**Project kick-off: folding heavy-lift drone**

Our customer is a young company that flies water, tools and instruments to fire crews and mountain sites. Its first aircraft must be with crews this season, so we can't wait for long-lead tooling, and crews must be able to repair it on site. Plan for 60 aircraft a year.

We need an electric multirotor that carries 40 kg under its belly.

**Flight**
- 15 minutes of hover with the full load.
- Short-term lift of at least 1.5 times the take-off weight, for gusts.
- If one rotor drive fails, it must still land under control at once, fully loaded.

**Size and handling**
- Ready to fly, it stands inside a landing mat 3.6 m across.
- Packed for the van, it fits a cube of 1.25 m.
- Two people lift it. With its batteries out it weighs no more than 45 kg.
- Crews unpack it, change batteries and change loads without tools, wearing gloves.

**Load**
- The usual load is a flat water can, 370 x 334 x 164 mm, lying on its broad side. It needs 150 mm of clear ground beneath it.
- Other loads are instruments. They need 12 V and 24 V at 2.5 A each, with serial, CAN and Ethernet.

**Conditions**
- Rain and dust to IP43, and air up to 45 °C.
- A landing at 2 g with the full load, with a sideways force of a quarter of the vertical one.

Show me the layout with its load cases first, then how each piece is made at this volume. Tell me plainly where a target is tight or still needs a test.

## Design

## What the 40 kg turns into

The mass budget is 55 kg with batteries, or 57 kg with an empty can, straps and blade sleeves. Adding up the parts gives nearer 64 kg, an estimate still to be weighed. Without the sleeves and the empty can that is 61.8 kg, so I size the lift for 101.8 kg at take-off, or 999 N.

- Hover: 999 / 6 = 167 N a rotor.
- Full thrust: 285 N a rotor, 1,710 N in all.
- Hard landing: 102 x 9.81 x 2 / 4 = 500 N a foot.

## How many rotors fit the mat

Each layout is sized to fill the 3.6 m circle, with 82 mm between discs.

| Layout | Largest propeller | Disc area | Verdict |
|---|---|---|---|
| Four | 1,443 mm | 6.5 m² | one failed drive loses the aircraft |
| Six | 1,145 mm | 6.2 m² | chosen |
| Eight | 937 mm | 5.5 m² | less area, two more arms to fold |

With six, if one drive fails the opposite one idles, and four rotors can give 4 x 285 = 1,140 N. At 999 / 1,140 = 88% of sea-level air density they only just carry the load, with nothing left to keep it level, and air at 45 °C is already down to 288 / 318 = 91%. The load must be cut before that point, from a density to be tested. They can't steer heading apart from tilt, so the flight controller has to be set to give heading up when a drive is lost. The brief asks for the full load, so this stays open: it takes larger propellers and stronger drives, or the customer's leave to carry less, which isn't in yet. I take a bought 1,016 mm folding propeller. The motors stand 1,098.5 mm from the centre, so the tips span 3,213 mm.

## Motors and energy

Ideal hover power is 166.5 x √(166.5 / (2 x 1.225 x 0.811)) = 1.52 kW a rotor. At an assumed 59% overall efficiency that is 2.58 kW, or 15.5 kW for six. Fifteen minutes take 3.9 kWh. Eight 6S packs of 30 Ah, in four series pairs, hold 8 x 22.2 x 30 = 5.33 kWh.

The motors drive the hubs directly and give 0.095 N m/A.

| State | Current | Torque needed | Motor gives |
|---|---|---|---|
| Loaded hover | 87 A | 8.3 N m | 9.1 rated |
| Full thrust | 149 A | 14.2 N m | 14.2 peak |

Full thrust is therefore limited to 10 s. Each pair of packs has a 150 A fuse with a current sensor, and the flight controller then holds the bus to 600 A.

## Folding three metres into a cube

Arms that fold down don't fit: the rotor is 608 mm beyond a hinge that stands only 497 mm above the ground. Removable arms would mean eighteen motor leads to unplug. So the arms fold sideways through 130° on vertical pins.

Folded, each motor lies 510 mm from the centre, past the next arm's root. The arm therefore steps up by 68 mm beyond its hinge to pass over. The motors are 140 mm across, so the square round them is 2 x (510 cos 15° + 70) = 1,125 mm.

No pin holds a folded arm, and it could swing onto a hand when the aircraft is lifted. A 500 mm strap therefore ties each one to the top plate, in a loop of about 380 mm through a slot near the plate's edge. In flight the strap is wound three times round its arm, inboard of the blade tips.

Full thrust puts 285 x 0.6085 = 173 N m on a hinge. It has a fold pin and a lock pin, 38 mm apart. The arm root's lugs are 19.9 mm apart between centres, so each takes 173 / 0.0199 / 2 = 4.35 kN. The ball lock pin is rated at 58 kN in double shear and comes out by pressing a button.

The arm is a 35 mm square tube with a 2 mm wall. Where the root's spigot ends it carries 285 x 0.5385 = 153 N m. On a section modulus of 2,515 mm³ that is 61 MPa, against a yield of about 240. The screw holes 12 mm further in, and fatigue, still have to be worked out.

The blades turn on 8 mm shoulder screws. Disc springs clamp them with about 880 N, so a blade stays where it is put. Fabric sleeves protect the folded pairs.

## A frame open to the air

Two 3 mm star-shaped plates stand 48 mm apart, with hinge blocks, spacers and hip channels between them. The six speed controllers hang under the top plate. Each loses about 2.5% of 2.58 kW, or 64 W, and lies outside the downwash. A sealed 50 mm fan below each one draws outside air through the bottom plate and blows it into the fins.

The electronics sit under a sealed cover on gel mounts. These give 15 Hz, against rotors at 43 to 57 Hz with the full load.

## Legs that clear the can

The legs are 25 x 1.5 mm tubes, splayed 16° sideways. The landing load puts 500 x 0.130 + 125 x 0.470 = 124 N m on a hip. A milled channel over each leg passes it into both plates. At the socket's mouth the tube carries 105 N m, or 171 MPa on 614 mm³, against a yield of about 240. The bolts 10 mm further in run fore and aft. On the most stressed sides their holes would leave about 470 mm³, and the bending stress there would be up to 223 MPa before local peaks. As they lie, only a fore-and-aft drift bends the leg across them, with 125 x 0.402 = 50 N m, or 107 MPa.

## Batteries and load on one pair of rails

Packs fixed in the frame would add 24 kg to every lift. Instead they ride on a tray that slides out to the rear, and the payload plate slides in a lower groove of the same rails. A quarter-turn cam shuts each slide against rubber bumpers, and a sprung pin locks the cam. A second pin catches the slide on its way out.

Each pack has its own keyed plug, pushed up through the bottom plate by hand. Pulling one plug of each pair isolates the aircraft.

## Making sixty a year

Nearly everything comes from sheet, bar, tube or powder, without hard tooling. Carbon arms would be lighter, but their step needs a mould first. Carbon plates would save mass too, but aluminium also spreads the controllers' heat.

| Pieces | Material | Process and what it asks |
|---|---|---|
| Main plates, bulkhead, payload plate, deck | 6061 | laser: flat |
| Tray and its rib, camera bracket | 5052 | laser and bend: inside radius equal to the thickness; rib welded in |
| Hinge blocks, arm roots, hub plates and caps | 7075 | milled: pin bores reamed |
| Rails, motor mounts, hip blocks, cover cleats | 6061 | milled |
| Arms, tray handles | 6061 | bent soft, then aged: wide bends |
| Hub drums, leg sockets, collars, posts, spacers, tie rod, mast bases, aerial seats | 6061 | turned; sockets then milled |
| Legs, masts | 6061 tube | sawn |
| Hinge pins; cams | 42CrMo4; 420 stainless | turned; milled and hardened |
| Feet | EPDM | moulded, 240 a year |
| Cover, bus housing and lid, cable guides and clips | PA12 | printed |
| Mats, pads; cover gasket | EPDM; foam | cut from sheet |
| Carrier and supply boards | FR4 | made by a board maker |
| Bus rings; bus posts | copper; PA6-GF30 | laser; turned |
| Sleeves | fabric | formed, cut and sewn |

Motors, controllers, fans, blades, packs, plugs, lock pins and radios are bought.

## Leads through a moving joint

Three phase leads cross each hinge inside a close-wound steel spring, which slides in a liner. They have 59 mm of slack, and a full fold takes 43. The supply board feeds the payload socket with 12 V and 24 V from 3.5 A converters. The same socket carries serial, CAN and Ethernet.

## Building and servicing

1. Fit the fans, leg sockets, hinge blocks and bus to the bottom plate.
2. Build up the top plate with its controllers, plug it in and close the frame.
3. Add the rails, bulkhead and legs, then hang the finished arms on their pins.
4. Fit the avionics and cover, then the hubs and blades.
5. Slide in the tray and payload plate, then fit their cams and sprung pins.

An arm comes off with one hinge pin, its lock pin and its motor plugs. To pack the aircraft, the crew brings all six arms past 60° before folding any of them home. Each folded arm is then tied with its strap.

## Check against the brief

| Target | Verdict |
|---|---|
| 40 kg, 15 min | 73% of the charge by calculation; to be tested, with the charge held back for a lost drive |
| Lift 1.5 times weight | 1,710 / 999 = 1.71 for 10 s, at sea level with charged packs; to be tested hot, high and near the end of a charge |
| One drive lost | missed below 88% air density, and the load must be cut before that point, from a density to be tested; 1,140 N against 999 N at sea level, barely enough at 45 °C, and heading not held; control, motor heat, and lift in hot or thin air, to be tested; stronger drives or the customer's answer needed |
| 3.6 m mat | met, 3,213 mm |
| 1.25 m cube | met, 1,125 mm high in a case 1,168 mm square |
| 45 kg, batteries out | met, 31 kg by budget and about 38 kg by the parts estimate |
| No tools, in gloves | no tools needed; gloves to be tested |
| 150 mm under the can | met, 175 mm under its strap |
| Instrument supply and data | 3.5 A converters against 2.5 A; to be tested in heat |
| IP43; 45 °C | to be tested; controllers should rise by about 30 K; the motors have only 9% of torque in hand in loaded hover, so their heat and the packs' must be worked out |
| 2 g landing | 171 MPa in the legs, against a yield of about 240; drop test needed; hips, rails and payload plate still to be calculated |
| 60 a year | processes suit it; not costed |
| First aircraft this season; repair on site | lead times to be confirmed; repairs to be tried |

Trade-offs, and what stays open:
- Aluminium costs mass, and the 57 kg budget will probably be missed, so it must be reset or pieces lightened.
- With a drive lost, the four working motors need 12.4 N m each. That is above their rating, so it allows a landing and no more. A bench test must show how long they last, and the flying height be capped to match.
- Near the end of a charge the packs may not reach full rotor speed. The flight controller must have the aircraft down while four rotors can still lift 999 N and keep it level, at a charge to be tested; this may shorten flights.
- At full thrust the blade springs go flat, and the shoulder screws take the rest; their fatigue must be calculated before release.
- Only its strap and the case's padding hold a folded arm, so the crew must tie all six before they lift the aircraft. A catch for the folded arm isn't in the model yet, and has to be designed.
- The packs alone weigh 24 kg, so the tray is best lifted by two people.

The limits on load, flying height and charge for a lost drive can't be set before their tests, and the model below doesn't have them. They must be in place before crews get the aircraft. Each may ease the brief, and if so the customer must agree to it first.

design.py (build123d, millimetres) builds the pieces and their assembly, and ends with product, the parts list, where each made piece names the folder of its shop programs. Its other words: bodies: what moves as one, the first standing still; joins: how the copies of a body hold; joints: a tree, each at 0 in the pose drawn; stops: copies that meet at the end of a range; cables: drawn only; order: each copy with the way it comes from, and how far; show: about six seconds of the product at work; carries: the load of its use; yearly: how many are made in a year; spec: the ratings, loads, sizes and flows of such a product; drives: what moves each axis; tools: tool points with their payload; balances: it walks, flies, swims or balances. Part 1 of 4:

FILE: design.py
"""Folding heavy-lift hexacopter: 2197 mm over the motors, 40 kg payload. +x is forward."""

import math
from functools import cache

from build123d import *


# ---- Layout
ARMS = 6
ARM_ANGLES = [30 + 360 // ARMS * k for k in range(ARMS)]
MOTOR_R = 2197 / 2
ROTOR_POSE = [-6, 8, 2, -37, 18, 9]
CLEAR = {3: 3.4, 4: 4.5, 5: 5.5, 6: 6.6}  # ISO 273 clearance holes
PITCH = {3: 0.5, 4: 0.7, 5: 0.8, 6: 1, 8: 1.25}
LEAD = 0.5  # lead-in of bores and spigots
WAVE_T, WAVE_GAP = 0.5, 0.8  # a wave washer, drawn flat, and the gap in which it presses

PLATE_T, GAP, BOTTOM_Z = 3, 48, 470
FLOOR_Z = BOTTOM_Z + PLATE_T
TOP_Z = FLOOR_Z + GAP
ROOF_Z = TOP_Z + PLATE_T
ARM_Z = FLOOR_Z + GAP / 2
FINGER_W, FINGER_END, FINGER_CORNER, WAIST_R = 54, 476, 4, 285
SCALLOP_R = WAIST_R - FINGER_W
SPACER_FLATS, SPACER_INSET, SPACER_TURNS, SPACER_THREAD = 8, 10, (-39, -26, -13, 13, 26, 39), 10
TIE_SLOT, TIE_INSET, TIE_TURNS = (26, 9), 28, (-22, -8, 8, 22)
SIGNAL_WAY_Y, POWER_WAY = 54, (70, 88)  # the leads come up under the cover through grommets, on both sides
RELIEFS = [(95, 30, 70), (186, 0, 92), (315, 30, 50)]  # rings of lightening holes in the bottom plate: radius, angle, size
CLIP, CLIP_R, CLIP_ANGLES, CLIP_SCREW_X = (46, 10, 13), 180, (30, 150, 210, 330), 18  # holds two battery leads
CLIP_SLOT, CLIP_SLOT_X, CLIP_SLOT_Z = (6.2, 5.2), 8, 7
GROMMET, SMALL_GROMMET = (20, 15, 25), (12, 8, 16)  # hole, bore, flange
SPRING_PIN, SPRING_PIN_WALL = (4, 16), 0.8  # ISO 8752; it locates the blocks and takes their shear

# ---- Arm hinge; the origin lies between the two pins
HINGE_R, PIN_Y, PIN_D, PIN_PLAY, FOLD = 490, 19, 8, 0.05, 130
KNUCKLE_R = FINGER_W / 2 - PIN_Y
SETBACK = round(KNUCKLE_R / math.tan(math.radians(180 - FOLD) / 2), 2)  # this face stops the folded arm
KNUCKLE_FILLET, KNUCKLE_SLOT, ROOT_KNUCKLE = 6.5, (4.5, 16), (5, 14.9)
BLOCK_L, BLOCK_FLANGE, BLOCK_WEB, BLOCK_THROAT = 66, 7, 34, 8
BLOCK_HOLES = [(x, y) for x in (-59, -43) for y in (-17, 17)]
BLOCK_PINS = [(-51, y) for y in (-19, 19)]
CABLE_BORE, GUIDE, GUIDE_SEAT = 18, (19.7, 16, 14), 20  # a liner in each half: outside, bore, length
CONDUIT, CONDUIT_X = 15.4, -85  # a close-wound steel spring round the leads, glued in the root's liner and sliding in the block's
BUSH_D, BUSH_L, BUSH_FLANGE, TIGHT = 10, 9.5, 15, 0.04
PIN_HEAD, PIN_SLOT, PIN_THREAD, PIN_RELIEF = (13, 3), 1.5, 11, (4.6, 2)
LOCK_HEAD, LOCK_GRIP, LOCK_TIP, LOCK_BALL, LOCK_CATCH = (16, 12), GAP + 0.3, 8, 3, 0.8  # a ball lock pin, put in from above
ROOT_FACE, SPIGOT_L, SPIGOT_R, BOND = 25, 45, 3.5, 0.1
ROOT_SCREWS = (40, 58)

# ---- Arm
TUBE, TUBE_WALL, TUBE_R = 35, 2, 5
CRANK_FROM, CRANK_TO, STEP, BEND_R = 660, 760, 68, 120  # the tube's outer wall stretches by 15%
ARM_FROM, ARM_PAST = HINGE_R + ROOT_FACE, 17  # the tube ends this far past the rotor's axis
GROMMET_X = -120  # the motor's leads come out of the arm here
ARM_STRAP_R, ARM_STRAP_TURNS = 568, 3  # wound round the tube, inboard of the blade tips; it ties the folded arm through a slot of the top plate
MOUNT_L, MOUNT_W, MOUNT_LOW, MOUNT_HIGH, MOUNT_CORNER = 44, 43, -22, 25, 3
MOUNT_FLANGE, MOUNT_FLANGE_R, MOUNT_BOLTS = (72, 6), 4, (-10, 10)
MOTOR_PCD, MOTOR_PILOT = 68, (30, 2)
MOTOR_HOLES = [(sx * MOTOR_PCD / 4, sy * round(MOTOR_PCD / 2 * math.sin(math.radians(60)), 2)) for sx in (-1, 1) for sy in (-1, 1)]

# ---- Motor and propeller
MOTOR_Z = ARM_Z + STEP + MOUNT_HIGH
MOTOR_D, MOTOR_H, SHAFT_D, SHAFT_OUT = 140, 55, 15, 5
VENTS, VENT, VENT_Z = 8, (43, 11), 41
YOKE_SCREW, YOKE_SCREW_Z = 3.5, 29  # a countersunk head under each bridge between the vents
SLOTS, POLES, STATOR_D, STATOR_Z = 36, 42, 124, (13, 35)
BEARING, BEARING_Z = (32, 9), (0, 33)  # 6002
SHAFT_NUT = (20, 2)  # the motor's own; it hangs the lift on the lower bearing's inner ring
DRUM_D, DRUM_H, DRUM_SPIGOT, DRUM_PLAY, HUB_PCD = 42, 14, (20, 3), 0.04, 30
HUB_HOLES = [(sx * round(HUB_PCD / 8**0.5, 2), sy * round(HUB_PCD / 8**0.5, 2)) for sx in (-1, 1) for sy in (-1, 1)]
PIVOT_Y, HUB_W, HUB_WAIST, HUB_T, CAP_T, CAP_EDGE = 36, 32, 44, 12, 8, 1.5
SHOULDER, SHOULDER_SEAT, FRICTION = (8, 20), 2, (8.2, HUB_W, 1)
BLADE_SPRING = (8.2, 16, 3)  # three disc springs DIN 2093 A 16 in series, 3.75 free and 2.7 flat, clamp the blade's root; drawn as one ring
SPRING_WELL, CAP_FLOOR = 16.3, 2.8  # the springs lie in wells of the cap
ROOT_D, ROOT_T = 36, SHOULDER[1] - SHOULDER_SEAT - BLADE_SPRING[2] - CAP_FLOOR - 2 * FRICTION[2]
BLADE_Z = DRUM_H + HUB_T + FRICTION[2] + ROOT_T / 2  # above the motor
PROP_D, PROP_PITCH = 1016, 333
BLADE_FROM, FOIL_AT, TIP_RISE = 8, 170, 2
BLADE = [(29, 9.6), (39, 9.4), (54, 8.8), (66, 8), (71, 7), (71, 6.2), (69, 5.6), (66, 5), (62, 4.5), (57, 4), (51, 3.4), (44, 2.9), (35, 2.3),
         (20, 1.6)]  # chord and thickness at even steps from root to tip
CLOTH, HEM, HEM_Z, CORD_D = 1, 2, BLADE_Z - 16, 4
SLEEVE = [(42, 80, 32), (93, 89, 44), (144, 91, 46), (195, 90, 45), (246, 87, 43), (297, 84, 42), (348, 82, 43), (399, 80, 44), (450, 75, 35),
          (501, 60, 2)]  # station, half width, height above the hem, all inside
SLEEVE_SHOULDER = [0.95, 0.65] + [0.5] * (len(SLEEVE) - 2)  # the gathered mouth is squarer, and passes the blades' widest part

# ---- Legs
HIP_R, LEG_ARMS, SPLAY = 398, (0, 2, 3, 5), 16
LEG_D, LEG_WALL, SLIP = 25, 1.5, 0.1
SOCKET_HEAD, SOCKET_D, SOCKET_L, SOCKET_PCD = (48, 16), 33, 71, 36
SOCKET_HOLES = [(sx * round(SOCKET_PCD / 8**0.5, 2), sy * round(SOCKET_PCD / 8**0.5, 2)) for sx in (-1, 1) for sy in (-1, 1)]
SOCKET_THREAD, SOCKET_TAPER, SOCKET_RISE = 8, 8, 8
HIP, HIP_FLOOR, HIP_WALL, HIP_CORNER, HIP_THREAD = (44, 59), 6, 8, 3, 9  # a channel over each leg, which takes its moment into both plates
HIP_TOP_HOLES = [(x, s * (HIP[1] - HIP_WALL) / 2) for x in (-17, -5, 7) for s in (-1, 1)]
LEG_BOLTS = (47, 61)  # below the plate, along the leg; they run fore and aft, clear of the sides that a landing stresses most
FOOT_D, FOOT_H, FOOT_EDGE = 34, 29, 3
COLLAR_L, COLLAR_BORE, COLLAR_SPIGOT, COLLAR_BOLT, COLLAR_EDGE = 26, 22, (16, 10), 15, 2
FOOT_AT = (BOTTOM_Z - FOOT_D / 2) / math.cos(math.radians(SPLAY)) + FOOT_D / 2 - FOOT_H  # the foot's top face, along the leg
LEG_L = FOOT_AT - (COLLAR_L - COLLAR_BORE) - SOCKET_HEAD[1]

# ---- Battery bay and payload mount
RAIL_L, RAIL_Z, RAIL_H, RAIL_IN, RAIL_OUT = 452, 342, 45, 129, 152
GROOVE_Y, LIP_Y, POST_Y = 141.5, 135, 147
PAYLOAD_GROOVE, TRAY_GROOVE, TAPE = (3.5, 7.6), (19.5, 42.8), (12, 0.5)  # above the rail's underside; both ledges are lined
MOUTH, MOUTH_DOWN, MOUTH_UP, MOUTH_SIDE, LIP_CUT = 24, 2.5, 5, 4.5, 40  # the grooves flare at the rear, where the tray is laid on from above
RAIL_HEAD, RAIL_END_HOLES, RAIL_THREAD = (26, 162), (13, 36), 10
RAIL_WINDOWS, RAIL_WINDOW = (-100, -36, 40, 100, 160), (50, 14)
POST_D, POST_X, POST_THREAD = 12, (-200, 0, 200), 12
POST_L = BOTTOM_Z - RAIL_Z - RAIL_H
TIE_D, TIE_X, TIE_Z, TIE_THREAD = 8, -180, 13.3, 10  # a rod keeps the rails' rear ends from spreading
BUMPER, BUMPER_SQUEEZE, BUMPER_Y = (10, 6), 0.8, 120  # they press tray and payload plate against the cams
RAIL_FRONT = RAIL_L / 2 + BUMPER[1] - BUMPER_SQUEEZE
SLIDE_W, SLIDE_OUT = 282, 470
TRAY_Z, TRAY_T, TRAY_SIDE, TRAY_END = RAIL_Z + TRAY_GROOVE[0] + TAPE[1], 2, 22, 50
TRAY_VENT, TRAY_NOTCH, TRAY_NOSE = 36, 8, (20, 8)
MAT, MAT_T = (212, 260), 1  # keeps the packs from slipping and chafing
RIB = (SLIDE_W - 2 * TRAY_NOTCH, 48, 3)  # across the tray, between the rows of packs
PACK, PACK_BEVEL, PACK_EDGE, PACK_X = (212, 65, 98), 16, 3, (-110, 110)
WEB, WEB_T, WEB_SLOT = 25, 1.2, (27, 3)
TUCK_ANGLE, TUCK_SLOT = 55, 7  # a strap turns in under its outer pack, and goes through the floor inboard of the rail's ledge
TUCK_Z = TRAY_T + MAT_T + PACK_EDGE * (1 - math.tan(math.radians(TUCK_ANGLE / 2)))
TUCK_Y = PACK[1] - TUCK_Z * math.tan(math.radians(TUCK_ANGLE))
PACK_Y, PACK_Z = [k * PACK[1] + math.copysign(WEB_T / 2, k) for k in (-1.5, -0.5, 0.5, 1.5)], TRAY_Z + TRAY_T + MAT_T
PACK_STRAPS = [(s * 18, s * (PACK[1] + WEB_T / 2)) for s in (-1, 1)]  # a strap round each two packs, about the middle of their row
PLUG, PLUG_NOSE, PLUG_X, PLUG_OUT = (14, 26, 20), (11, 23, 15), 262, 18  # each pack's own plug goes up through the bottom plate by hand
PLUG_KEY, KEY_PLAY = (3, 2), 0.2  # a rib in the socket, and a slot in the plus end of the plug's nose
INLET, INLET_SCREW_Y, LEAD_Y, LEAD_Z = (26, 96, 17), 10, 7, PACK_Z + 69
PACK_NOTCH, BACKSHELL = (8, 24), 12  # a pack's leads slant down out of a V in its end, and up into the plug's backshell, both at 45 degrees
LEAD_X, BACKSHELL_Z = PACK_X[1] + (PACK[0] - PACK_NOTCH[0]) / 2, BOTTOM_Z - PLUG[2] - PLUG[0] / 2
BULKHEAD_H, BULKHEAD_BAR, BULKHEAD_IN = BOTTOM_Z - RAIL_Z - LEAD, 44, 115  # the front handle and the plugs pass between its legs
TAB_W, TAB_Y, TAB_PLAY = 20, (-134, 134), (0.4, 0.8)  # the bulkhead's top stands in slots of the bottom plate
PAYLOAD_SOCKET, PAYLOAD_SCREW_Y, PAYLOAD_WAY = (26, 26, 26), 18, (262, 0)
PAYLOAD_SOCKET_Z = RAIL_Z + PAYLOAD_SOCKET[2] / 2  # its thread hangs below the bulkhead, so that a hand gets round the plug's nut
HANDLE_D, HANDLE_W, HANDLE_OUT, HANDLE_R, HANDLE_Z, HANDLE_THREAD = 12, 130, 56, 24, 398, 11  # 50 clear for a gloved hand; the plugs come down inside the bow
# Each slide is shut by a quarter-turn cam that a sprung pin locks. A second pin, in the rail, holds it at home too, and catches it on its way out
CAM_Y, CAM_Z, CAM_SHOULDER = 153, (38, 6), (8, 10)  # the tray's on the left rail, the payload's on the right
CAM_T, CAM_W, CAM_TONGUE, CAM_GRIP, CAM_WEB, CAM_BORE = CAM_SHOULDER[1] - WAVE_GAP, 16, 22, 24, 18, 8.1
CAM_RAMP, CAM_RAMP_ANGLE, CAM_EDGE, CAM_OPEN = 1.5, 30, 0.5, 90
STOP_R, STOP_SLOT, STOP_DEPTH, CAM_THREAD = 12.5, 4.4, 8, 13
PLUNGER_THREAD, PLUNGER_PIN, PLUNGER_HEX, PLUNGER_KNOB, PLUNGER_HOLE = (8, 9), (5, 6), (10, 5), (18, 17), (5.2, 7)
CATCH_X, CATCH_Z, CATCH_OUT, CATCH_SLOT, CATCH_THREAD = -150, (33, 7.2), (280, 200), (9, 6), 12
PAYLOAD_Z, PAYLOAD_NOSE = RAIL_Z + PAYLOAD_GROOVE[0] + TAPE[1], (30, 8)
PAYLOAD_WINDOWS, PAYLOAD_WINDOW = [(x, y) for x in (-145, -65, 65, 145) for y in (-56, 56)], (60, 66)
HAND_SLOT, HAND_SLOT_X = (100, 24), 203
PAD, PAD_AT = (50, 24, 6), [(x, y) for x in (-110, 90) for y in (-106, 106)]
CAN, CAN_X, CAN_R, CAN_END_R = (370, 334, 164), -14, 48, 22
CAN_Z = PAYLOAD_Z - PAD[2] - CAN[2] / 2
CAN_CAP_Y, STRAP_X, STRAP_Y, BRIDGE_X = -100, 12, 124, (-165, -135, 110, 140)

# ---- Power distribution
ESC, ESC_R, ESC_HOLES = (112, 50, 30), 241, [(x, y) for x in (-42, 42) for y in (-19, 19)]
FIN_SLOTS, FIN_SLOT, FIN_PITCH, FIN_GAP = 15, (96, 2, 6), 3.2, 1  # a controller's fins come down to this gap over its fan
FAN_S, FAN_T, FAN_PITCH, FAN_CORNER = 50, 10, 40, 4  # it stands on the bottom plate, and blows outside air up into the fins
FAN_BORE, FAN_HUB, FAN_BLADES, FAN_STRUTS, FAN_STRUT, FAN_WIRE = 47.2, 25, 7, 3, (3.8, 2), 1.2
FAN_R, FAN_ASIDE = 233, (-4, 0, 4, -4, 0, 4)  # four stand aside for the screw of a hanger post
FAN_HOLES = [(sx * FAN_PITCH / 2, sy * FAN_PITCH / 2) for sx in (-1, 1) for sy in (-1, 1)]
FAN_SOCKET, FAN_SOCKET_X = (4, 6, 5), 52  # in the controller's underside, over a lightening hole through which it is plugged
GRILLE_SLOTS, GRILLE_W, GRILLE_ARC = 4, 10, 48  # each fan's inlet; the slots keep a finger from the blades
RING, RING_T, RING_Z, LOBE_R, TAP_R = (130, 84), 2, (484, 508), 32, 54
TAP_ANGLES, FEED_ANGLES = [a for a in range(0, 360, 30) if a % 180], (0, 180)
TAP_H, TAP_W, PLUG_R = RING_Z[1] - RING_Z[0] - RING_T, 13, TAP_R + 36
HOUSING_R, HOUSING_T, HOUSING_PLAY, BOSS_D, PILOT_D = RING[0] / 2 + 1, 2, 0.3, 10, 3  # it shuts the rings in, with gaps under 1 mm
LID_Z, LID_T, LID_CUP = RING_Z[1] + 4.6, 1.6, (9, 6.6)
BUS_POST_D, BUS_POST_L, BUS_POST_THREAD = 12, RING_Z[1] - FLOOR_Z - HOUSING_T, 11
FUSE, FUSE_R, FUSE_ANGLES, FUSE_PITCH = (30, 56, 24), 248, (60, 120, 240, 300), 36

# ---- Cover and masts
COVER_Z, COVER_WALL, SKIRT = ROOF_Z + 3.5, 2.5, 62
COVER = [(SKIRT, -130, 168, 152), (74, -125, 160, 146), (86, -116, 149, 137), (96, -103, 135, 124), (103, -87, 119, 108),
         (106, -69, 101, 91)]  # height, rear, front, half width
COVER_CHAMFER, COVER_CORNER = (0.11, 0.42), 26  # the chamfer as shares of length and half width
SCOOP_Z, SCOOP_SIDE, SCOOP_RIDGE = 65, 76, (-12, 22)
SPINE, SPINE_Z, PAD_Z = (30, 176), 109, 99
COVER_SCREW_Y, COVER_SCREW_Z = 43, 543
CLEAT, CLEAT_L, CLEAT_PITCH, CLEAT_Y = (25, 5), 110, 60, (0, 8)  # the front one stands aside, so that the cover fits one way only
GASKET_T, GASKET_LIP = 5, 2  # the cover squeezes it by 30%
BREATHER_D, BREATHER_AT = 0.9, [(110, y) for y in range(-25, 26, 10)]  # the cover and the barometer in it breathe down through the top plate
MAST_Y, MAST_D, MAST_WALL, MAST_L = 72, 10, 2, 460
MAST_BASE, MAST_TAPER, MAST_GRIP, MAST_STEM, MAST_RELIEF, MAST_WAY = (24, 22), (4, 8), 18, 19, (8.6, 2), 5
MAST_RING, RING_GROOVE = (14, 2.5), (13.6, 20.4, 2)  # O-ring under each base, squeezed by a fifth
SEAT, SEAT_NECK, SEAT_RIM, SEAT_GRIP, AERIAL = (40, 14, 26), 12, 3, 15, (48, 13)
WHIP_AT, WHIP_Z, WHIP_BOSS = (-8, 120), 102, 18
SWITCH_AT, SWITCH_PIVOT, SWITCH_THROW = (5, 32), 7, 18  # arming switch in the left wall
CAMERA_X, CAMERA, CAMERA_Z = 244, (40, 40, 40), 54
BRACKET_T, BRACKET_W, BRACKET_PITCH, BRACKET_CORNER = 2, 30, 18, 10

# ---- Avionics
DECK, DECK_X, DECK_T = (226, 236), 20, 2
BUFFER, BUFFER_WAIST, BUFFER_STUD = 15, 9, 10  # 0.62 kg on four times 1.3 N/mm: 15 Hz, against rotors at 43 to 57 Hz
DECK_Z = ROOF_Z + BUFFER
BUFFER_AT = [(DECK_X + x, y) for x in (-85, 85) for y in (-103, 103)]
DECK_SLOT = (96, 16)
BOARD_T, STANDOFF = 1.6, 8
BOARD_Z = DECK_Z + DECK_T + STANDOFF
CARRIER, CARRIER_X, SUPPLY, SUPPLY_X, BOARD_INSET, BOARD_R = (100, 80), 0, (64, 152), 96, 4.5, 3
AUTOPILOT, AUTOPILOT_PITCH, AUTOPILOT_PLUG = (38, 38, 22), 28, (28, 8, 5)
RECEIVER, RECEIVER_AT = (46, 30, 13), [(0, 92), (0, -92)]
RADIO, RADIO_AT = (30, 52, 14), [(-74, 56), (-74, -56)]
ADSB, ADSB_AT = (24, 30, 9), (-76, 0)
DIPLEXER, DIPLEXER_AT = (30, 24, 10), (-42, 92)

UP, DOWN = (Align.CENTER, Align.CENTER, Align.MIN), (Align.CENTER, Align.CENTER, Align.MAX)
ALONG = (Align.MIN, Align.CENTER, Align.CENTER)


def polar(r, angle, y=0):
    """The point r out along a ray, and y to its left."""
    p = Vector(r, y).rotate(Axis.Z, angle)
    return p.X, p.Y


def by_scallop(inset, turn, k):
    """A point inset from the edge of scallop k, and turned about its centre."""
    x, y = polar(SCALLOP_R + inset, turn)
    return polar(WAIST_R + SCALLOP_R - x, 360 / ARMS * k, y)


def on_fingers(r, points):
    return [polar(r + x, a, y) for a in ARM_ANGLES for x, y in points]


def corners(size):
    return [(sx * (size[0] / 2 - BOARD_INSET), sy * (size[1] / 2 - BOARD_INSET)) for sx in (-1, 1) for sy in (-1, 1)]


def unit_holes(size, at=(0, 0)):
    """The two screws under a receiver or radio."""
    return [(at[0] + s * (size[0] / 2 - 6), at[1] + s * (size[1] / 2 - 6)) for s in (-1, 1)]


SPACER_AT = [by_scallop(SPACER_INSET, t, k) for k in range(ARMS) for t in SPACER_TURNS]
HINGE_SCREW_AT = on_fingers(HINGE_R, BLOCK_HOLES)
ESC_SCREW_AT = on_fingers(ESC_R, ESC_HOLES)
FAN_AT = [Location(polar(FAN_R, a, y), a) for a, y in zip(ARM_ANGLES, FAN_ASIDE)]
FAN_SCREW_AT = [polar(FAN_R + u, a, y + v) for a, y in zip(ARM_ANGLES, FAN_ASIDE) for u, v in FAN_HOLES]
CLIP_SCREW_AT = [polar(CLIP_R + s * CLIP_SCREW_X, a) for a in CLIP_ANGLES for s in (-1, 1)]
PLUG_AT = [(math.copysign(PLUG_X, x), y) for x in PACK_X for y in PACK_Y]
INLET_AT = [(math.copysign(PLUG_X, x), y) for x in PACK_X for _, y in PACK_STRAPS]  # a socket for each series pair
INLET_SCREW_AT = [(x, y + s * INLET_SCREW_Y) for x, y in INLET_AT for s in (-1, 1)]
HINGE_PIN_AT = on_fingers(HINGE_R, BLOCK_PINS)
HIP_AT = [polar(HIP_R, ARM_ANGLES[k]) for k in LEG_ARMS]
HIP_SCREW_AT = [(x + u, y + v) for x, y in HIP_AT for u, v in SOCKET_HOLES]
HIP_TOP_SCREW_AT = [polar(HIP_R + x, ARM_ANGLES[k], y) for k in LEG_ARMS for x, y in HIP_TOP_HOLES]
HIP_FLOOR_HOLES = [polar(x, s * ARM_ANGLES[0], y) for s in (-1, 1) for x, y in SOCKET_HOLES]  # for a leg of either hand
POST_AT = [(x, s * POST_Y) for s in (1, -1) for x in POST_X]
BUS_POST_AT = [polar(LOBE_R, a) for a in (0, 120, 240)]
BUS_BOSS_AT = [(-x, y) for x, y in BUS_POST_AT]
FUSE_SCREW_AT = [polar(FUSE_R, a, s * FUSE_PITCH / 2) for a in FUSE_ANGLES for s in (-1, 1)]
CLEAT_X = (COVER[0][1] + COVER_WALL, COVER[0][2] - COVER_WALL)
CLEAT_SCREW_AT = [(x + s * (CLEAT[0] + CLEAT[1]) / 2, y + v * CLEAT_PITCH / 2) for x, y, s in zip(CLEAT_X, CLEAT_Y, (1, -1)) for v in (-1, 1)]
BRACKET_SCREW_AT = [(CAMERA_X, s * BRACKET_PITCH / 2) for s in (-1, 1)]
BULKHEAD_THREADS = [(s * PAYLOAD_SCREW_Y, PAYLOAD_SOCKET_Z - RAIL_Z) for s in (-1, 1)]
CAMERA_WAY = (CAMERA_X - 44, 0)
SIGNAL_WAYS, POWER_WAYS = [(CARRIER_X, s * SIGNAL_WAY_Y) for s in (1, -1)], [(POWER_WAY[0], s * POWER_WAY[1]) for s in (1, -1)]
STANDOFF_AT = [(at + x, y) for at, size in ((CARRIER_X, CARRIER), (SUPPLY_X, SUPPLY)) for x, y in corners(size)]
UNIT_SCREW_AT = [p for size, ats in ((RECEIVER, RECEIVER_AT), (RADIO, RADIO_AT), (ADSB, [ADSB_AT]), (DIPLEXER, [DIPLEXER_AT]))
                 for at in ats for p in unit_holes(size, at)]
AUTOPILOT_HOLES = [(s * AUTOPILOT_PITCH / 2, s * AUTOPILOT_PITCH / 2) for s in (-1, 1)]


# Plugs on the carrier board, about its middle
SIDE_PLUG_Y, END_PLUG_X = 33, 43
ESC_PLUGS = [(30, SIDE_PLUG_Y), (-6, SIDE_PLUG_Y), (-30, SIDE_PLUG_Y), (-30, -SIDE_PLUG_Y), (-6, -SIDE_PLUG_Y), (30, -SIDE_PLUG_Y)]
SENSOR_PLUGS = [(18, SIDE_PLUG_Y), (-18, SIDE_PLUG_Y), (-18, -SIDE_PLUG_Y), (18, -SIDE_PLUG_Y)]
RECEIVER_PLUGS = [(6, SIDE_PLUG_Y), (6, -SIDE_PLUG_Y)]
BATTERY_PLUGS = [(math.copysign(31, x), math.copysign(19, y)) for x, y in INLET_AT]
RADIO_PLUGS, ADSB_PLUG = [(-END_PLUG_X, 16), (-END_PLUG_X, -16)], (-END_PLUG_X, 0)
CAMERA_PLUG, POWER_PLUG, SWITCH_PLUG, DATA_PLUG = [(END_PLUG_X, y) for y in (21, 7, -7, -21)]
# Plugs on the supply board, about its middle
SUPPLY_IN, SUPPLY_PAYLOAD, SUPPLY_OUT = [(14, 68), (22, 8)], (4, -13), (-25, 7)


# ---- Features used by many pieces
def circles(points, d):
    with BuildSketch() as s:
        with Locations(*points):
            Circle(d / 2)
    return s.sketch


def section(*points):
    """A half section (radius, height), to be revolved about z."""
    with BuildSketch(Plane.XZ) as s:
        Polygon(*points, align=None)
    return s.sketch


def tap_drill_depth(d, depth):
    return depth + 3 * PITCH[d]


@cache
def tapped(d, depth):
    """A blind thread that runs down from z = 0, with the drilled room under it."""
    core, end = (d - PITCH[d]) / 2, tap_drill_depth(d, depth)
    with BuildPart() as p:
        revolve(section((0, 0), (d / 2, 0), (d / 2, -depth), (core, -depth), (core, -end), (0, -end - 0.6 * core)), Axis.Z)
    return p.part


def drilled(d, depth):
    """A blind hole that runs down from z = 0, and ends in the drill's point."""
    with BuildPart() as p:
        revolve(section((0, 0), (d / 2, 0), (d / 2, -depth), (0, -depth - 0.3 * d)), Axis.Z)
    return p.part


@cache
def reamed(d, length):
    """A through bore about z = 0, with a lead-in at each end."""
    r, h = d / 2, length / 2
    with BuildPart() as p:
        revolve(section((0, h), (r + LEAD, h), (r, h - LEAD), (r, LEAD - h), (r + LEAD, -h), (0, -h)), Axis.Z)
    return p.part


# ---- Centre frame
@cache
def star():
    w, neck = FINGER_W / 2, (WAIST_R + SCALLOP_R) * math.cos(math.pi / ARMS)
    with BuildSketch() as s:
        with BuildLine():
            for a in ARM_ANGLES:
                FilletPolyline(polar(neck, a, -w), polar(FINGER_END, a, -w), polar(FINGER_END, a, w), polar(neck, a, w), radius=FINGER_CORNER)
                ThreePointArc(polar(neck, a, w), polar(WAIST_R, a + 180 / ARMS), polar(neck, a + 360 / ARMS, -w))
        make_face()
        add(circles(SPACER_AT, CLEAR[4]), mode=Mode.SUBTRACT)
        add(circles(HINGE_SCREW_AT, CLEAR[5]), mode=Mode.SUBTRACT)
        add(circles(HINGE_PIN_AT, SPRING_PIN[0]), mode=Mode.SUBTRACT)
    return s.sketch


def make_top_plate():
    with BuildPart() as p:
        with BuildSketch():
            add(star())
            with Locations(*[Location(by_scallop(TIE_INSET, t, k), 90 + 360 / ARMS * k - t) for k in range(ARMS) for t in TIE_TURNS]):
                SlotOverall(*TIE_SLOT, mode=Mode.SUBTRACT)
            add(circles(SIGNAL_WAYS + POWER_WAYS, GROMMET[0]), mode=Mode.SUBTRACT)
            add(circles(ESC_SCREW_AT + BUFFER_AT + CLEAT_SCREW_AT + HIP_TOP_SCREW_AT, CLEAR[4]), mode=Mode.SUBTRACT)
            add(circles(BRACKET_SCREW_AT, CLEAR[3]), mode=Mode.SUBTRACT)
            add(circles([CAMERA_WAY], SMALL_GROMMET[0]), mode=Mode.SUBTRACT)
            add(circles(BREATHER_AT, BREATHER_D), mode=Mode.SUBTRACT)
        extrude(amount=PLATE_T)
    return p.part


def grille_slot():
    with BuildSketch() as s:
        SlotArc(Edge.make_circle((FAN_BORE - GRILLE_W) / 2, start_angle=-GRILLE_ARC / 2, end_angle=GRILLE_ARC / 2), GRILLE_W)
    return s.sketch


def make_bottom_plate():
    with BuildPart() as p:
        with BuildSketch():
            add(star())
            add(circles(HIP_SCREW_AT + BUS_POST_AT + FUSE_SCREW_AT + INLET_SCREW_AT, CLEAR[4]), mode=Mode.SUBTRACT)
            add(circles(HIP_AT, SPRING_PIN[0]), mode=Mode.SUBTRACT)
            add(circles(POST_AT, CLEAR[5]), mode=Mode.SUBTRACT)
            add(circles(FAN_SCREW_AT, CLEAR[4]), mode=Mode.SUBTRACT)
            with Locations(*FAN_AT), PolarLocations(0, GRILLE_SLOTS):
                add(grille_slot(), mode=Mode.SUBTRACT)
            for r, angle, d in RELIEFS:
                with PolarLocations(r, ARMS, angle):
                    Circle(d / 2, mode=Mode.SUBTRACT)
            with Locations(*PLUG_AT):
                RectangleRounded(PLUG[0] + 1, PLUG[1] + 1, 3, mode=Mode.SUBTRACT)
            add(circles([PAYLOAD_WAY], GROMMET[0]), mode=Mode.SUBTRACT)
            add(circles(CLIP_SCREW_AT, CLEAR[3]), mode=Mode.SUBTRACT)
            with Locations(*[(RAIL_FRONT + PLATE_T / 2, y) for y in TAB_Y]):
                Rectangle(PLATE_T + TAB_PLAY[0], TAB_W + TAB_PLAY[1], mode=Mode.SUBTRACT)
        extrude(amount=PLATE_T)
    return p.part


def rod_with_threads(d, length, thread, depth):
    r = d / 2
    with BuildPart() as p:
        revolve(section((0, 0), (r - LEAD, 0), (r, LEAD), (r, length - LEAD), (r - LEAD, length), (0, length)), Axis.Z)
        with Locations((0, 0, length), Rot(180, 0, 0)):
            add(tapped(thread, depth), mode=Mode.SUBTRACT)
    return p.part


def make_frame_spacer():
    with BuildPart() as p:
        add(rod_with_threads(SPACER_FLATS / math.cos(math.pi / 6), GAP, 4, SPACER_THREAD))
        with BuildSketch():
            RegularPolygon(SPACER_FLATS / 2, 6, major_radius=False)
        extrude(amount=GAP, mode=Mode.INTERSECT)
    return p.part


def make_cable_guide():
    outside, bore, length = GUIDE
    with BuildPart() as p:
        Cylinder(outside / 2, length)
        Hole(bore / 2)
        fillet(p.edges().filter_by(GeomType.CIRCLE).sort_by(SortBy.RADIUS)[:2], 1)
    return p.part


def make_cable_clip():
    seat, throat = CLIP_SLOT
    with BuildPart() as p:
        with BuildSketch(Plane.XZ):
            RectangleRounded(CLIP[0], CLIP[2], 1, align=(Align.CENTER, Align.MIN))
            with Locations((-CLIP_SLOT_X, CLIP_SLOT_Z), (CLIP_SLOT_X, CLIP_SLOT_Z)):
                Circle(seat / 2, mode=Mode.SUBTRACT)
                Rectangle(throat, CLIP[2], align=(Align.CENTER, Align.MIN), mode=Mode.SUBTRACT)
        extrude(amount=CLIP[1] / 2, both=True)
        extrude(circles([(-CLIP_SCREW_X, 0), (CLIP_SCREW_X, 0)], 2.3), CLIP[2], mode=Mode.SUBTRACT)
    return p.part


# ---- Hinge and arm
def fork(back):
    """Plan of a hinge half: a body that ends at x = back, and two lugs round the pins."""
    with BuildSketch() as s:
        way = math.copysign(1, back)
        with Locations(((back + way * SETBACK) / 2, 0)):
            Rectangle(abs(back) - SETBACK, FINGER_W)
        with Locations(*[(way * SETBACK / 2, y) for y in (-PIN_Y, PIN_Y)]):
            Rectangle(SETBACK, 2 * KNUCKLE_R)
        with Locations((0, -PIN_Y), (0, PIN_Y)):
            Circle(KNUCKLE_R)
        fillet([v for v in s.vertices() if abs(abs(v.X) - SETBACK) < 0.01 and abs(v.Y) < PIN_Y], KNUCKLE_FILLET)
    return s.sketch


def knuckle_slots(way):
    """Plan of the slots for the other half: deep beside the fold pin, and down to the open stop beside the lock pin."""
    with BuildSketch() as s:
        Polygon((-way * 12, -30), (way * KNUCKLE_R, -30), (way * KNUCKLE_R, 0), (way * SETBACK, 0), (way * SETBACK, 30), (-way * 12, 30), align=None)
    return s.sketch


def make_hinge_block():
    low, high = KNUCKLE_SLOT
    with BuildPart() as p:
        extrude(fork(-BLOCK_L), GAP / 2, both=True)
        for z in (low, -high):
            extrude(Pos(0, 0, z) * knuckle_slots(-1), high - low, dir=(0, 0, 1), mode=Mode.SUBTRACT)
        with BuildSketch(Plane.XZ):
            with Locations((-BLOCK_WEB, 0)):
                RectangleRounded(BLOCK_L, GAP - 2 * BLOCK_FLANGE, BLOCK_THROAT, align=(Align.MAX, Align.CENTER))
        extrude(amount=FINGER_W, both=True, mode=Mode.SUBTRACT)
        Cylinder(CABLE_BORE / 2, 2 * BLOCK_L, rotation=(0, 90, 0), mode=Mode.SUBTRACT)
        Cylinder(GUIDE_SEAT / 2, 2 * (SETBACK + GUIDE[2]), rotation=(0, 90, 0), mode=Mode.SUBTRACT)
        with Locations((0, -PIN_Y), (0, PIN_Y)):
            add(reamed(PIN_D, GAP), mode=Mode.SUBTRACT)
        extrude(circles(BLOCK_HOLES, 5), GAP, both=True, mode=Mode.SUBTRACT)
        extrude(circles(BLOCK_PINS, SPRING_PIN[0]), GAP, both=True, mode=Mode.SUBTRACT)
    return p.part


def make_arm_root():
    low, high = ROOT_KNUCKLE
    side = TUBE - 2 * TUBE_WALL - 2 * BOND
    with BuildPart() as p:
        extrude(fork(ROOT_FACE), GAP / 2, both=True)
        for z, h in ((-low, 2 * low), (high, GAP), (-high - GAP, GAP)):
            extrude(Pos(0, 0, z) * knuckle_slots(1), h, dir=(0, 0, 1), mode=Mode.SUBTRACT)
        with BuildSketch(Plane.YZ.offset(ROOT_FACE)):  # spigot, bonded into the arm
            RectangleRounded(side, side, SPIGOT_R)
        extrude(amount=SPIGOT_L)
        chamfer(p.faces().sort_by(Axis.X)[-1].edges(), 2 * LEAD)
        with Locations(Location(((ROOT_FACE + SPIGOT_L) / 2, 0, 0), (0, 90, 0))):
            add(reamed(CABLE_BORE, ROOT_FACE + SPIGOT_L), mode=Mode.SUBTRACT)
        Cylinder(GUIDE_SEAT / 2, 2 * (SETBACK + GUIDE[2]), rotation=(0, 90, 0), mode=Mode.SUBTRACT)
        for y, d in ((PIN_Y, BUSH_D), (-PIN_Y, PIN_D)):
            with Locations((0, y)):
                add(reamed(d, 2 * high), mode=Mode.SUBTRACT)
        extrude(circles([(x, 0) for x in ROOT_SCREWS], 4), -GAP, mode=Mode.SUBTRACT)
    return p.part


def make_hinge_pin():
    r, (head, k), (neck, w) = (PIN_D - PIN_PLAY) / 2, PIN_HEAD, PIN_RELIEF
    end = -GAP - PIN_THREAD
    with BuildPart() as p:
        revolve(section((0, k), (head / 2 - LEAD, k), (head / 2, k - LEAD), (head / 2, 0), (r, 0), (r, LEAD - GAP), (r - LEAD, -GAP), (neck / 2, -GAP),
                        (neck / 2, -GAP - w), (3, -GAP - w), (3, end + 0.8), (2.2, end), (0, end)), Axis.Z)
        with BuildSketch(Plane.XY.offset(k)):  # driver slot
            Rectangle(head, PIN_SLOT)
        extrude(amount=-PIN_SLOT, mode=Mode.SUBTRACT)
    return p.part


def make_lock_pin():
    """Its balls go in only while the button in its head is pressed; z = 0 is its shoulder."""
    r, (head, k), end = (PIN_D - PIN_PLAY) / 2, LOCK_HEAD, -LOCK_GRIP - LOCK_TIP
    with BuildPart() as p:
        revolve(section((0, k + 2), (3, k + 2), (3.5, k + 1.5), (3.5, k - 1), (5, k - 1), (5.5, k), (head / 2 - 1, k), (head / 2, k - 1), (head / 2, k - 3), (5, k - 6),
                        (5, 2.5), (6, 2), (6, 0), (r, 0), (r, end + 1.2), (r - 1.2, end), (0, end)), Axis.Z)
        with Locations((0, 0, -LOCK_GRIP - LOCK_BALL / 2)):
            Cylinder(LOCK_BALL / 2 + 0.03, 2 * PIN_D, rotation=(0, 90, 0), mode=Mode.SUBTRACT)
    return p.part


def make_lock_ball():
    with BuildPart() as p:
        Sphere(LOCK_BALL / 2)
    return p.part


def make_arm():
    tip = MOTOR_R - ARM_FROM
    with BuildPart() as p:
        with BuildLine(Plane.XZ) as spine:
            FilletPolyline((0, 0), (CRANK_FROM - ARM_FROM, 0), (CRANK_TO - ARM_FROM, STEP), (tip + ARM_PAST, STEP), radius=BEND_R)
        with BuildSketch(Plane.YZ):
            RectangleRounded(TUBE, TUBE, TUBE_R)
            RectangleRounded(TUBE - 2 * TUBE_WALL, TUBE - 2 * TUBE_WALL, TUBE_R - TUBE_WALL, mode=Mode.SUBTRACT)
        sweep(path=spine.wire())
        extrude(circles([(x - ROOT_FACE, 0) for x in ROOT_SCREWS], CLEAR[4]), -TUBE, mode=Mode.SUBTRACT)
        with Locations((tip + GROMMET_X, 0, STEP)):
            Cylinder(GROMMET[0] / 2, TUBE, align=UP, mode=Mode.SUBTRACT)
        with Locations(*[(tip + x, 0, STEP) for x in MOUNT_BOLTS]):
            Cylinder(CLEAR[5] / 2, 2 * TUBE, rotation=(90, 0, 0), mode=Mode.SUBTRACT)
    return p.part


def make_arm_strap():
    with BuildSketch() as inside:
        RectangleRounded(TUBE, TUBE, TUBE_R)
    return webbing(Plane.YZ, inside.sketch, ARM_STRAP_TURNS)


def make_motor_mount():
    with BuildPart() as p:
        with BuildSketch(Plane.XY.offset(MOUNT_LOW)):
            RectangleRounded(MOUNT_L, MOUNT_W, MOUNT_CORNER)
        extrude(amount=MOUNT_HIGH - MOUNT_LOW)
        with BuildSketch(Plane.XY.offset(MOUNT_HIGH)):
            RectangleRounded(MOUNT_L, MOUNT_FLANGE[0], MOUNT_FLANGE_R)
            add(circles(MOTOR_HOLES, CLEAR[5]), mode=Mode.SUBTRACT)
        extrude(amount=-MOUNT_FLANGE[1])
        with Locations((0, 0, MOUNT_HIGH)):
            Cylinder(MOTOR_PILOT[0] / 2, MOTOR_PILOT[1] + LEAD, align=DOWN, mode=Mode.SUBTRACT)
        with BuildSketch(Plane.YZ.offset(ARM_PAST)):
            RectangleRounded(TUBE + 2 * BOND, TUBE + 2 * BOND, TUBE_R + BOND)
        extrude(amount=-MOUNT_L, mode=Mode.SUBTRACT)
        chamfer(p.faces().sort_by(Axis.X)[0].inner_wires()[0].edges(), LEAD)
        with Locations(*[(x, 0, 0) for x in MOUNT_BOLTS]):
            Cylinder(CLEAR[5] / 2, 2 * MOUNT_W, rotation=(90, 0, 0), mode=Mode.SUBTRACT)
        Cylinder(5 / 2, MOUNT_L, rotation=(0, 90, 0), align=UP, mode=Mode.SUBTRACT)  # port for an aerial, shut by a screw
    return p.part

# ---- Motor, bought: 100 rpm/V outrunner; z = 0 is its mounting face
def make_motor_base():
    r, seat = MOTOR_D / 2, BEARING[0] / 2
    with BuildPart() as p:
        revolve(section((11, -MOTOR_PILOT[1]), (MOTOR_PILOT[0] / 2 - 0.03, -MOTOR_PILOT[1]), (MOTOR_PILOT[0] / 2 - 0.03, 0), (r - 14, 0), (r - 2, 6), (r - 2, 8),
                        (21, 8), (21, STATOR_Z[0]), (19, STATOR_Z[0]), (19, 42), (seat, 42), (seat, BEARING_Z[1]), (14, BEARING_Z[1]), (14, BEARING[1]),
                        (seat, BEARING[1]), (seat, 0), (11, 0)), Axis.Z)
        with BuildSketch():
            with PolarLocations(50, 9, -140, 280, endpoint=True):
                SlotOverall(20, 12, rotation=90)
        extrude(amount=8, mode=Mode.SUBTRACT)
        extrude(circles(MOTOR_HOLES, 5), 8, mode=Mode.SUBTRACT)
    return p.part


def make_motor_winding():
    low, high = STATOR_Z
    with BuildPart() as p:
        with BuildSketch(Plane.XY.offset(low)):
            Circle(43)
            Circle(19, mode=Mode.SUBTRACT)
            with PolarLocations(31, 6):
                Circle(8, mode=Mode.SUBTRACT)
            with PolarLocations(STATOR_D / 2 - 11, SLOTS):
                Rectangle(21.8, 4)
        extrude(amount=high - low)
        with Locations((0, 0, (low + high) / 2)):
            with PolarLocations(STATOR_D / 2 - 10, SLOTS):
                Box(15, 7, high - low + 8)
    return p.part


def make_motor_bell():
    r, shaft, nut = MOTOR_D / 2, SHAFT_D / 2, SHAFT_NUT[0] / 2
    with BuildPart() as p:
        revolve(section((0, -SHAFT_NUT[1]), (nut, -SHAFT_NUT[1]), (nut, 0), (shaft, 0),
                        (shaft, 42), (10, 42), (10, 44), (DRUM_D / 2, 44), (DRUM_D / 2 + 3, 51), (r - 3.5, 47), (r - 3.5, 9), (r - 1, 9), (r, 10),
                        (r, 33), (r - 0.5, 33.5), (r, 34), (r, 48), (r - 2, 50), (DRUM_D / 2 + 2, MOTOR_H), (shaft - 0.01, MOTOR_H),
                        (shaft - 0.01, MOTOR_H + SHAFT_OUT - LEAD), (shaft - LEAD, MOTOR_H + SHAFT_OUT), (0, MOTOR_H + SHAFT_OUT)), Axis.Z)
        with BuildSketch(*[Plane(Location((0, 0, VENT_Z), 360 / VENTS * k) * Plane.YZ.offset(r - 12).location) for k in range(VENTS)]):
            SlotOverall(*VENT)
        extrude(amount=14, mode=Mode.SUBTRACT)
        with BuildSketch(*[Plane(Location((0, 0, YOKE_SCREW_Z), 360 / VENTS * (k + 0.5)) * Plane.YZ.offset(r - 0.6).location) for k in range(VENTS)]):
            Circle(YOKE_SCREW / 2 + 0.3)
            Circle(YOKE_SCREW / 2, mode=Mode.SUBTRACT)
            RegularPolygon(YOKE_SCREW / 4, 6)
        extrude(amount=1, mode=Mode.SUBTRACT)
        with Locations((0, 0, sum(STATOR_Z) / 2)):
            with PolarLocations(STATOR_D / 2 + 3, POLES):  # magnets
                Box(4.6, 8, STATOR_Z[1] - STATOR_Z[0])
        extrude(Pos(0, 0, MOTOR_H) * circles(HUB_HOLES, 4), -10, mode=Mode.SUBTRACT)
    return p.part


def make_motor_bearing():
    outer, inner, w = BEARING[0] / 2, SHAFT_D / 2 + 0.02, BEARING[1]
    with BuildPart() as p:
        revolve(section((inner, 0), (10.2, 0), (10.2, 0.6), (13.8, 0.6), (13.8, 0), (outer, 0), (outer, w), (13.8, w), (13.8, w - 0.6), (10.2, w - 0.6), (10.2, w), (inner, w)), Axis.Z)
    return p.part


# ---- Propeller
def make_hub_drum():
    r, bore, spigot, top = DRUM_D / 2, SHAFT_D / 2, (DRUM_SPIGOT[0] - DRUM_PLAY) / 2, DRUM_H + DRUM_SPIGOT[1]
    with BuildPart() as p:
        revolve(section((bore + LEAD, 0), (r - LEAD, 0), (r, LEAD), (r, DRUM_H - LEAD), (r - LEAD, DRUM_H), (spigot, DRUM_H), (spigot, top - LEAD), (spigot - LEAD, top),
                        (bore, top), (bore, LEAD)), Axis.Z)
        extrude(circles(HUB_HOLES, CLEAR[4]), top, mode=Mode.SUBTRACT)
    return p.part


def hub_outline(waist):
    with BuildSketch() as s:
        SlotCenterToCenter(2 * PIVOT_Y, HUB_W, rotation=90)
        if waist:
            Circle(waist / 2)
            fillet([v for v in s.vertices() if abs(abs(v.X) - HUB_W / 2) < 0.01 and abs(v.Y) < PIVOT_Y - 1], 20)
    return s.sketch


def make_hub_plate():
    with BuildPart() as p:
        extrude(hub_outline(HUB_WAIST), HUB_T)
        with Locations((0, 0, HUB_T / 2)):
            add(reamed(DRUM_SPIGOT[0], HUB_T), mode=Mode.SUBTRACT)
        extrude(circles(HUB_HOLES, CLEAR[4]), HUB_T, mode=Mode.SUBTRACT)
        extrude(circles([(0, -PIVOT_Y), (0, PIVOT_Y)], 6), HUB_T, mode=Mode.SUBTRACT)
        with Locations((0, -PIVOT_Y, HUB_T), (0, PIVOT_Y, HUB_T)):  # the shoulders stand in these seats
            CounterSinkHole(SHOULDER[0] / 2, SHOULDER[0] / 2 + LEAD, SHOULDER_SEAT, 90)
    return p.part


def make_hub_cap():
    with BuildPart() as p:
        extrude(hub_outline(0), CAP_T)
        chamfer(p.faces().sort_by(Axis.Z)[-1].edges(), CAP_EDGE)
        with Locations((0, -PIVOT_Y, CAP_T), (0, PIVOT_Y, CAP_T)):
            CounterSinkHole(SPRING_WELL / 2, SPRING_WELL / 2 + LEAD, CAP_T - CAP_FLOOR, 90)
        with Locations((0, -PIVOT_Y, CAP_FLOOR / 2), (0, PIVOT_Y, CAP_FLOOR / 2)):
            add(reamed(SHOULDER[0], CAP_FLOOR), mode=Mode.SUBTRACT)
    return p.part


def aerofoil(x, chord, thick):
    """A blade's section: a flat oval at the root, a cambered foil at the propeller's pitch further out."""
    foil = math.sin(math.pi / 2 * min((x - BLADE_FROM) / (FOIL_AT - BLADE_FROM), 1)) ** 2
    twist = foil * math.atan(PROP_PITCH / (2 * math.pi * (x + PIVOT_Y)))
    place = Pos(x, 0, TIP_RISE * (x / (PROP_D / 2 - PIVOT_Y)) ** 4) * Rot(math.degrees(twist), 0, 0)
    nose, camber = chord / 2, 0.04 * foil * chord
    return place * Wire([Edge.make_bezier((0, nose, 0), (0, nose, side * thick * 2 / 3), (0, -nose * (1 - foil), side * thick * 2 / 3 + camber), (0, -nose, side * 0.3))
                         for side in (1, -1)] + [Edge.make_line((0, -nose, 0.3), (0, -nose, -0.3))])


@cache
def make_blade_ccw():
    with BuildPart() as p:
        step = (PROP_D / 2 - PIVOT_Y - BLADE_FROM) / (len(BLADE) - 1)
        add(Solid.make_loft([aerofoil(BLADE_FROM + k * step, *row) for k, row in enumerate(BLADE)]))
        Cylinder(ROOT_D / 2, ROOT_T)
        Hole(SHOULDER[0] / 2)
    return p.part


def make_blade_cw():
    with BuildPart() as p:
        add(mirror(make_blade_ccw(), Plane.XZ, mode=Mode.PRIVATE))
    return p.part


def sleeve_body(grow, skirt):
    """The room in a sleeve, grown by the cloth; it reaches skirt below the hem."""
    rim, rows = 0.7 * grow, [(x, w + grow, h + grow) for x, w, h in SLEEVE]
    rows[-1] = (rows[-1][0] + grow, *rows[-1][1:])
    wires = []
    for (x, w, h), share in zip(rows, SLEEVE_SHOULDER):
        arch = [(x, w, rim), (x, share * w, 2 * h - rim), (x, 0, rim), (x, -share * w, 2 * h - rim), (x, -w, rim)]  # a quartic: flat on top, sloping to the hem
        wires.append(Wire([Edge.make_bezier(*arch), *Wire.make_polygon([arch[-1], (x, -w, -skirt), (x, w, -skirt), arch[0]], close=False).edges()]))
    return Solid.make_loft(wires)


def make_sleeve():  # the upper panel of a sock that is pulled over the two folded blades
    with BuildPart() as p:
        add(sleeve_body(CLOTH, 1))
        add(sleeve_body(0, 2), mode=Mode.SUBTRACT)
        split(bisect_by=Plane.XY)
        split(bisect_by=Plane.YZ.offset(SLEEVE[0][0] + HEM))
    return p.part


def make_sleeve_panel():  # the sock's underside; its edge is the seam
    edge = [(x + HEM, w + CLOTH + HEM) for x, w, _ in SLEEVE[:-1]] + [(SLEEVE[-1][0] + CLOTH + HEM, SLEEVE[-1][1] + CLOTH + HEM)]
    with BuildPart() as p:
        with BuildSketch():
            Polygon(*[(x, -y) for x, y in edge], *edge[::-1], align=None)
        extrude(amount=-CLOTH)
    return p.part


# ---- Legs; z runs up along the leg, from the point where it meets the bottom plate
SEAT_PLANE = Plane.XY.rotated((-SPLAY, 0, 0))  # the socket's face against the plate


def make_leg_socket():
    head, r, bore, floor = SOCKET_HEAD[0] / 2, SOCKET_D / 2, (LEG_D + SLIP) / 2, -SOCKET_HEAD[1]
    with BuildPart() as p:
        revolve(section((0, SOCKET_RISE), (head, SOCKET_RISE), (head, floor), (r, floor - SOCKET_TAPER), (r, LEAD - SOCKET_L), (r - LEAD, -SOCKET_L), (bore + LEAD, -SOCKET_L), (bore, LEAD - SOCKET_L),
                        (bore, floor), (0, floor)), Axis.Z)
        split(bisect_by=SEAT_PLANE, keep=Keep.BOTTOM)
        with Locations(*[SEAT_PLANE.location * Pos(x, y) for x, y in SOCKET_HOLES]):
            add(tapped(4, SOCKET_THREAD), mode=Mode.SUBTRACT)
        with Locations(SEAT_PLANE.location):
            add(drilled(SPRING_PIN[0], SOCKET_THREAD), mode=Mode.SUBTRACT)
        with Locations(*[(0, 0, -z) for z in LEG_BOLTS]):
            Cylinder(CLEAR[4] / 2, 2 * SOCKET_D, rotation=(0, 90, 0), mode=Mode.SUBTRACT)
    return p.part


def make_hip_block():
    """It stands between the plates, with x along the arm; the motor's leads run through it."""
    with BuildPart() as p:
        with BuildSketch():
            RectangleRounded(*HIP, HIP_CORNER)
            add(circles(HIP_FLOOR_HOLES, CLEAR[4]), mode=Mode.SUBTRACT)
            Circle(SPRING_PIN[0] / 2, mode=Mode.SUBTRACT)
        extrude(amount=GAP)
        with Locations((0, 0, HIP_FLOOR)):
            Box(HIP[0], HIP[1] - 2 * HIP_WALL, GAP, align=UP, mode=Mode.SUBTRACT)
        with Locations(*[(x, y, GAP) for x, y in HIP_TOP_HOLES]):
            add(tapped(4, HIP_THREAD), mode=Mode.SUBTRACT)
    return p.part


def make_leg():
    with BuildPart() as p:
        Cylinder(LEG_D / 2, LEG_L, align=DOWN)
        Hole(LEG_D / 2 - LEG_WALL)
        with Locations(*[(0, 0, SOCKET_HEAD[1] - z) for z in LEG_BOLTS]):
            Cylinder(CLEAR[4] / 2, 2 * LEG_D, rotation=(0, 90, 0), mode=Mode.SUBTRACT)
        with Locations((0, 0, SOCKET_HEAD[1] - FOOT_AT + COLLAR_BOLT)):
            Cylinder(CLEAR[4] / 2, 2 * LEG_D, rotation=(0, 90, 0), mode=Mode.SUBTRACT)
    return p.part


def make_foot_collar():
    r, bore, (spigot, length), floor = SOCKET_D / 2, (LEG_D + SLIP) / 2, COLLAR_SPIGOT, COLLAR_L - COLLAR_BORE
    with BuildPart() as p:
        revolve(section((0, -length), (spigot / 2 - 1, -length), (spigot / 2, 1 - length), (spigot / 2, 0), (r - COLLAR_EDGE, 0), (r, COLLAR_EDGE),
                        (r, COLLAR_L - COLLAR_EDGE), (r - COLLAR_EDGE, COLLAR_L), (bore + LEAD, COLLAR_L), (bore, COLLAR_L - LEAD), (bore, floor), (0, floor)), Axis.Z)
        with Locations((0, 0, COLLAR_BOLT)):
            Cylinder(CLEAR[4] / 2, 2 * SOCKET_D, rotation=(0, 90, 0), mode=Mode.SUBTRACT)
    return p.part


def make_foot():
    r = FOOT_D / 2
    with BuildPart() as p:
        Cylinder(r, FOOT_H - r, align=DOWN)
        with Locations((0, 0, r - FOOT_H)):
            Sphere(r, arc_size2=0, align=DOWN)
        fillet(p.faces().sort_by(Axis.Z)[-1].edges(), FOOT_EDGE)
        Cylinder((COLLAR_SPIGOT[0] + SLIP) / 2, COLLAR_SPIGOT[1] + LEAD, align=DOWN, mode=Mode.SUBTRACT)
    return p.part


# ---- Battery bay
def make_hanger_post():
    return rod_with_threads(POST_D, POST_L, 5, POST_THREAD)


def make_tie_rod():
    return rod_with_threads(TIE_D, 2 * RAIL_IN, 4, TIE_THREAD)


def cam_holes(n):
    """Heights of a cam's pivot, stop pin and lock, on the rail's rear end; the tray's grip points down, and the payload's up."""
    return [CAM_Z[n] + (r if n else -r) for r in (0, STOP_R, CAM_GRIP)]


def rail(n):
    """A left-handed rail for the cam and catch of slide n, with y = 0 on its posts and z = 0 at its underside."""
    inner, outer, back, lip, head, cam = (y - POST_Y for y in (RAIL_IN, RAIL_OUT, GROOVE_Y, LIP_Y, RAIL_HEAD[1], CAM_Y))
    (a, b), (c, d), rear, throat = PAYLOAD_GROOVE, TRAY_GROOVE, -RAIL_L / 2, MOUTH - RAIL_L / 2
    pivot, stop, lock = (Location((rear, cam, z), (0, -90, 0)) for z in cam_holes(n))
    with BuildPart() as p:
        with BuildSketch(Plane.YZ.offset(rear)):
            Polygon((inner, 0), (outer, 0), (outer, RAIL_H), (lip, RAIL_H), (lip, d), (back, d), (back, c), (inner, c), (inner, b), (back, b), (back, a), (inner, a), align=None)
        extrude(amount=RAIL_FRONT - rear)
        with Locations((rear, outer)):
            Box(RAIL_HEAD[0], head - outer, RAIL_H, align=Align.MIN)
        with BuildSketch(Plane.XZ.offset(-back)) as mouths:
            Polygon((rear, a - MOUTH_DOWN), (throat, a), (throat, b), (rear, b + MOUTH_UP), align=None)
            Polygon((rear, c - MOUTH_DOWN), (throat, c), (rear + LIP_CUT, c), (rear + LIP_CUT, RAIL_H), (rear, RAIL_H), align=None)
        extrude(amount=back - inner, mode=Mode.SUBTRACT)
        with BuildPart(mode=Mode.SUBTRACT):  # the tray's mouth flares sideways too
            with BuildSketch():
                Polygon((rear, back), (throat, back), (rear, back + MOUTH_SIDE), align=None)
            extrude(amount=RAIL_H)
            extrude(mouths.sketch.faces().sort_by(Axis.Z)[-1], RAIL_H, both=True, mode=Mode.INTERSECT)
        with BuildSketch(Plane.XZ):
            with Locations(*[(x, (c + d) / 2) for x in RAIL_WINDOWS]):
                SlotOverall(*RAIL_WINDOW)
            add(circles([(TIE_X, TIE_Z)], CLEAR[4]))
        extrude(amount=RAIL_H, both=True, mode=Mode.SUBTRACT)
        extrude(circles([(x, 0) for x in POST_X], CLEAR[5]), RAIL_H, mode=Mode.SUBTRACT)
        with Locations(*[Location((RAIL_FRONT, 0, z), (0, 90, 0)) for z in RAIL_END_HOLES]):
            add(tapped(4, RAIL_THREAD), mode=Mode.SUBTRACT)
        with Locations(Location((CATCH_X, outer, CATCH_Z[n]), (-90, 0, 0))):
            add(tapped(PLUNGER_THREAD[0], CATCH_THREAD), mode=Mode.SUBTRACT)
        with Locations(pivot):
            add(tapped(6, CAM_THREAD), mode=Mode.SUBTRACT)
        with Locations(stop):
            add(drilled(SPRING_PIN[0], STOP_DEPTH), mode=Mode.SUBTRACT)
        with Locations(lock):
            add(drilled(*PLUNGER_HOLE), mode=Mode.SUBTRACT)
    return p.part


def make_rail():
    return rail(0)


def make_right_rail():
    with BuildPart() as p:
        add(mirror(rail(1), Plane.XZ, mode=Mode.PRIVATE))
    return p.part


def make_glide_tape():
    """z = 0 is the ledge that it lines; it runs down into the mouth."""
    (width, t), rear, throat = TAPE, -RAIL_L / 2, MOUTH - RAIL_L / 2
    with BuildPart() as p:
        with BuildSketch(Plane.XZ):
            Polygon((rear, -MOUTH_DOWN), (throat, 0), (-rear, 0), (-rear, t), (throat, t), (rear, t - MOUTH_DOWN), align=None)
        extrude(amount=width / 2, both=True)
    return p.part


def make_bulkhead():  # flat; x is the aircraft's y, and y the height above the rails' underside
    with BuildPart() as p:
        with BuildSketch():
            RectangleRounded(2 * RAIL_OUT + 2, BULKHEAD_H, 4, align=(Align.CENTER, Align.MIN))
            with Locations((0, BULKHEAD_BAR)):
                RectangleRounded(2 * BULKHEAD_IN, BULKHEAD_H, 12, align=(Align.CENTER, Align.MIN), mode=Mode.SUBTRACT)
            with Locations(*[(y, FLOOR_Z - RAIL_Z) for y in TAB_Y]):
                RectangleRounded(TAB_W, 2 * PLATE_T, 1, align=(Align.CENTER, Align.MAX))
            add(circles([(s * POST_Y, z) for s in (-1, 1) for z in RAIL_END_HOLES], CLEAR[4]), mode=Mode.SUBTRACT)
            add(circles(BULKHEAD_THREADS, 3), mode=Mode.SUBTRACT)
        extrude(amount=PLATE_T)
    return p.part


def channel(plane, width, height, t):
    """Section of a sheet with two edges bent up, at an inside radius of its thickness."""
    tall = height + 4 * t
    with BuildSketch(plane) as s:
        RectangleRounded(width, tall, 2 * t, align=(Align.CENTER, Align.MIN))
        with Locations((0, t)):
            RectangleRounded(width - 2 * t, tall, t, align=(Align.CENTER, Align.MIN), mode=Mode.SUBTRACT)
        with Locations((0, height)):
            Rectangle(width, tall, align=(Align.CENTER, Align.MIN), mode=Mode.SUBTRACT)
    return s.sketch


def strap_places(*rows):
    """The middle of each pack strap, with y toward its rail."""
    return [Location((row + x, y), 0 if y > 0 else 180) for row in rows for x, y in PACK_STRAPS]


def strap_slots(*rows):
    with BuildSketch() as s:
        with Locations(*strap_places(*rows)):
            with Locations((0, -PACK[1] - WEB_SLOT[1] / 2)):
                RectangleRounded(*WEB_SLOT, 1)
            with Locations((0, TUCK_Y + TUCK_SLOT / 2)):
                RectangleRounded(WEB_SLOT[0], TUCK_SLOT, 1)
    return s.sketch
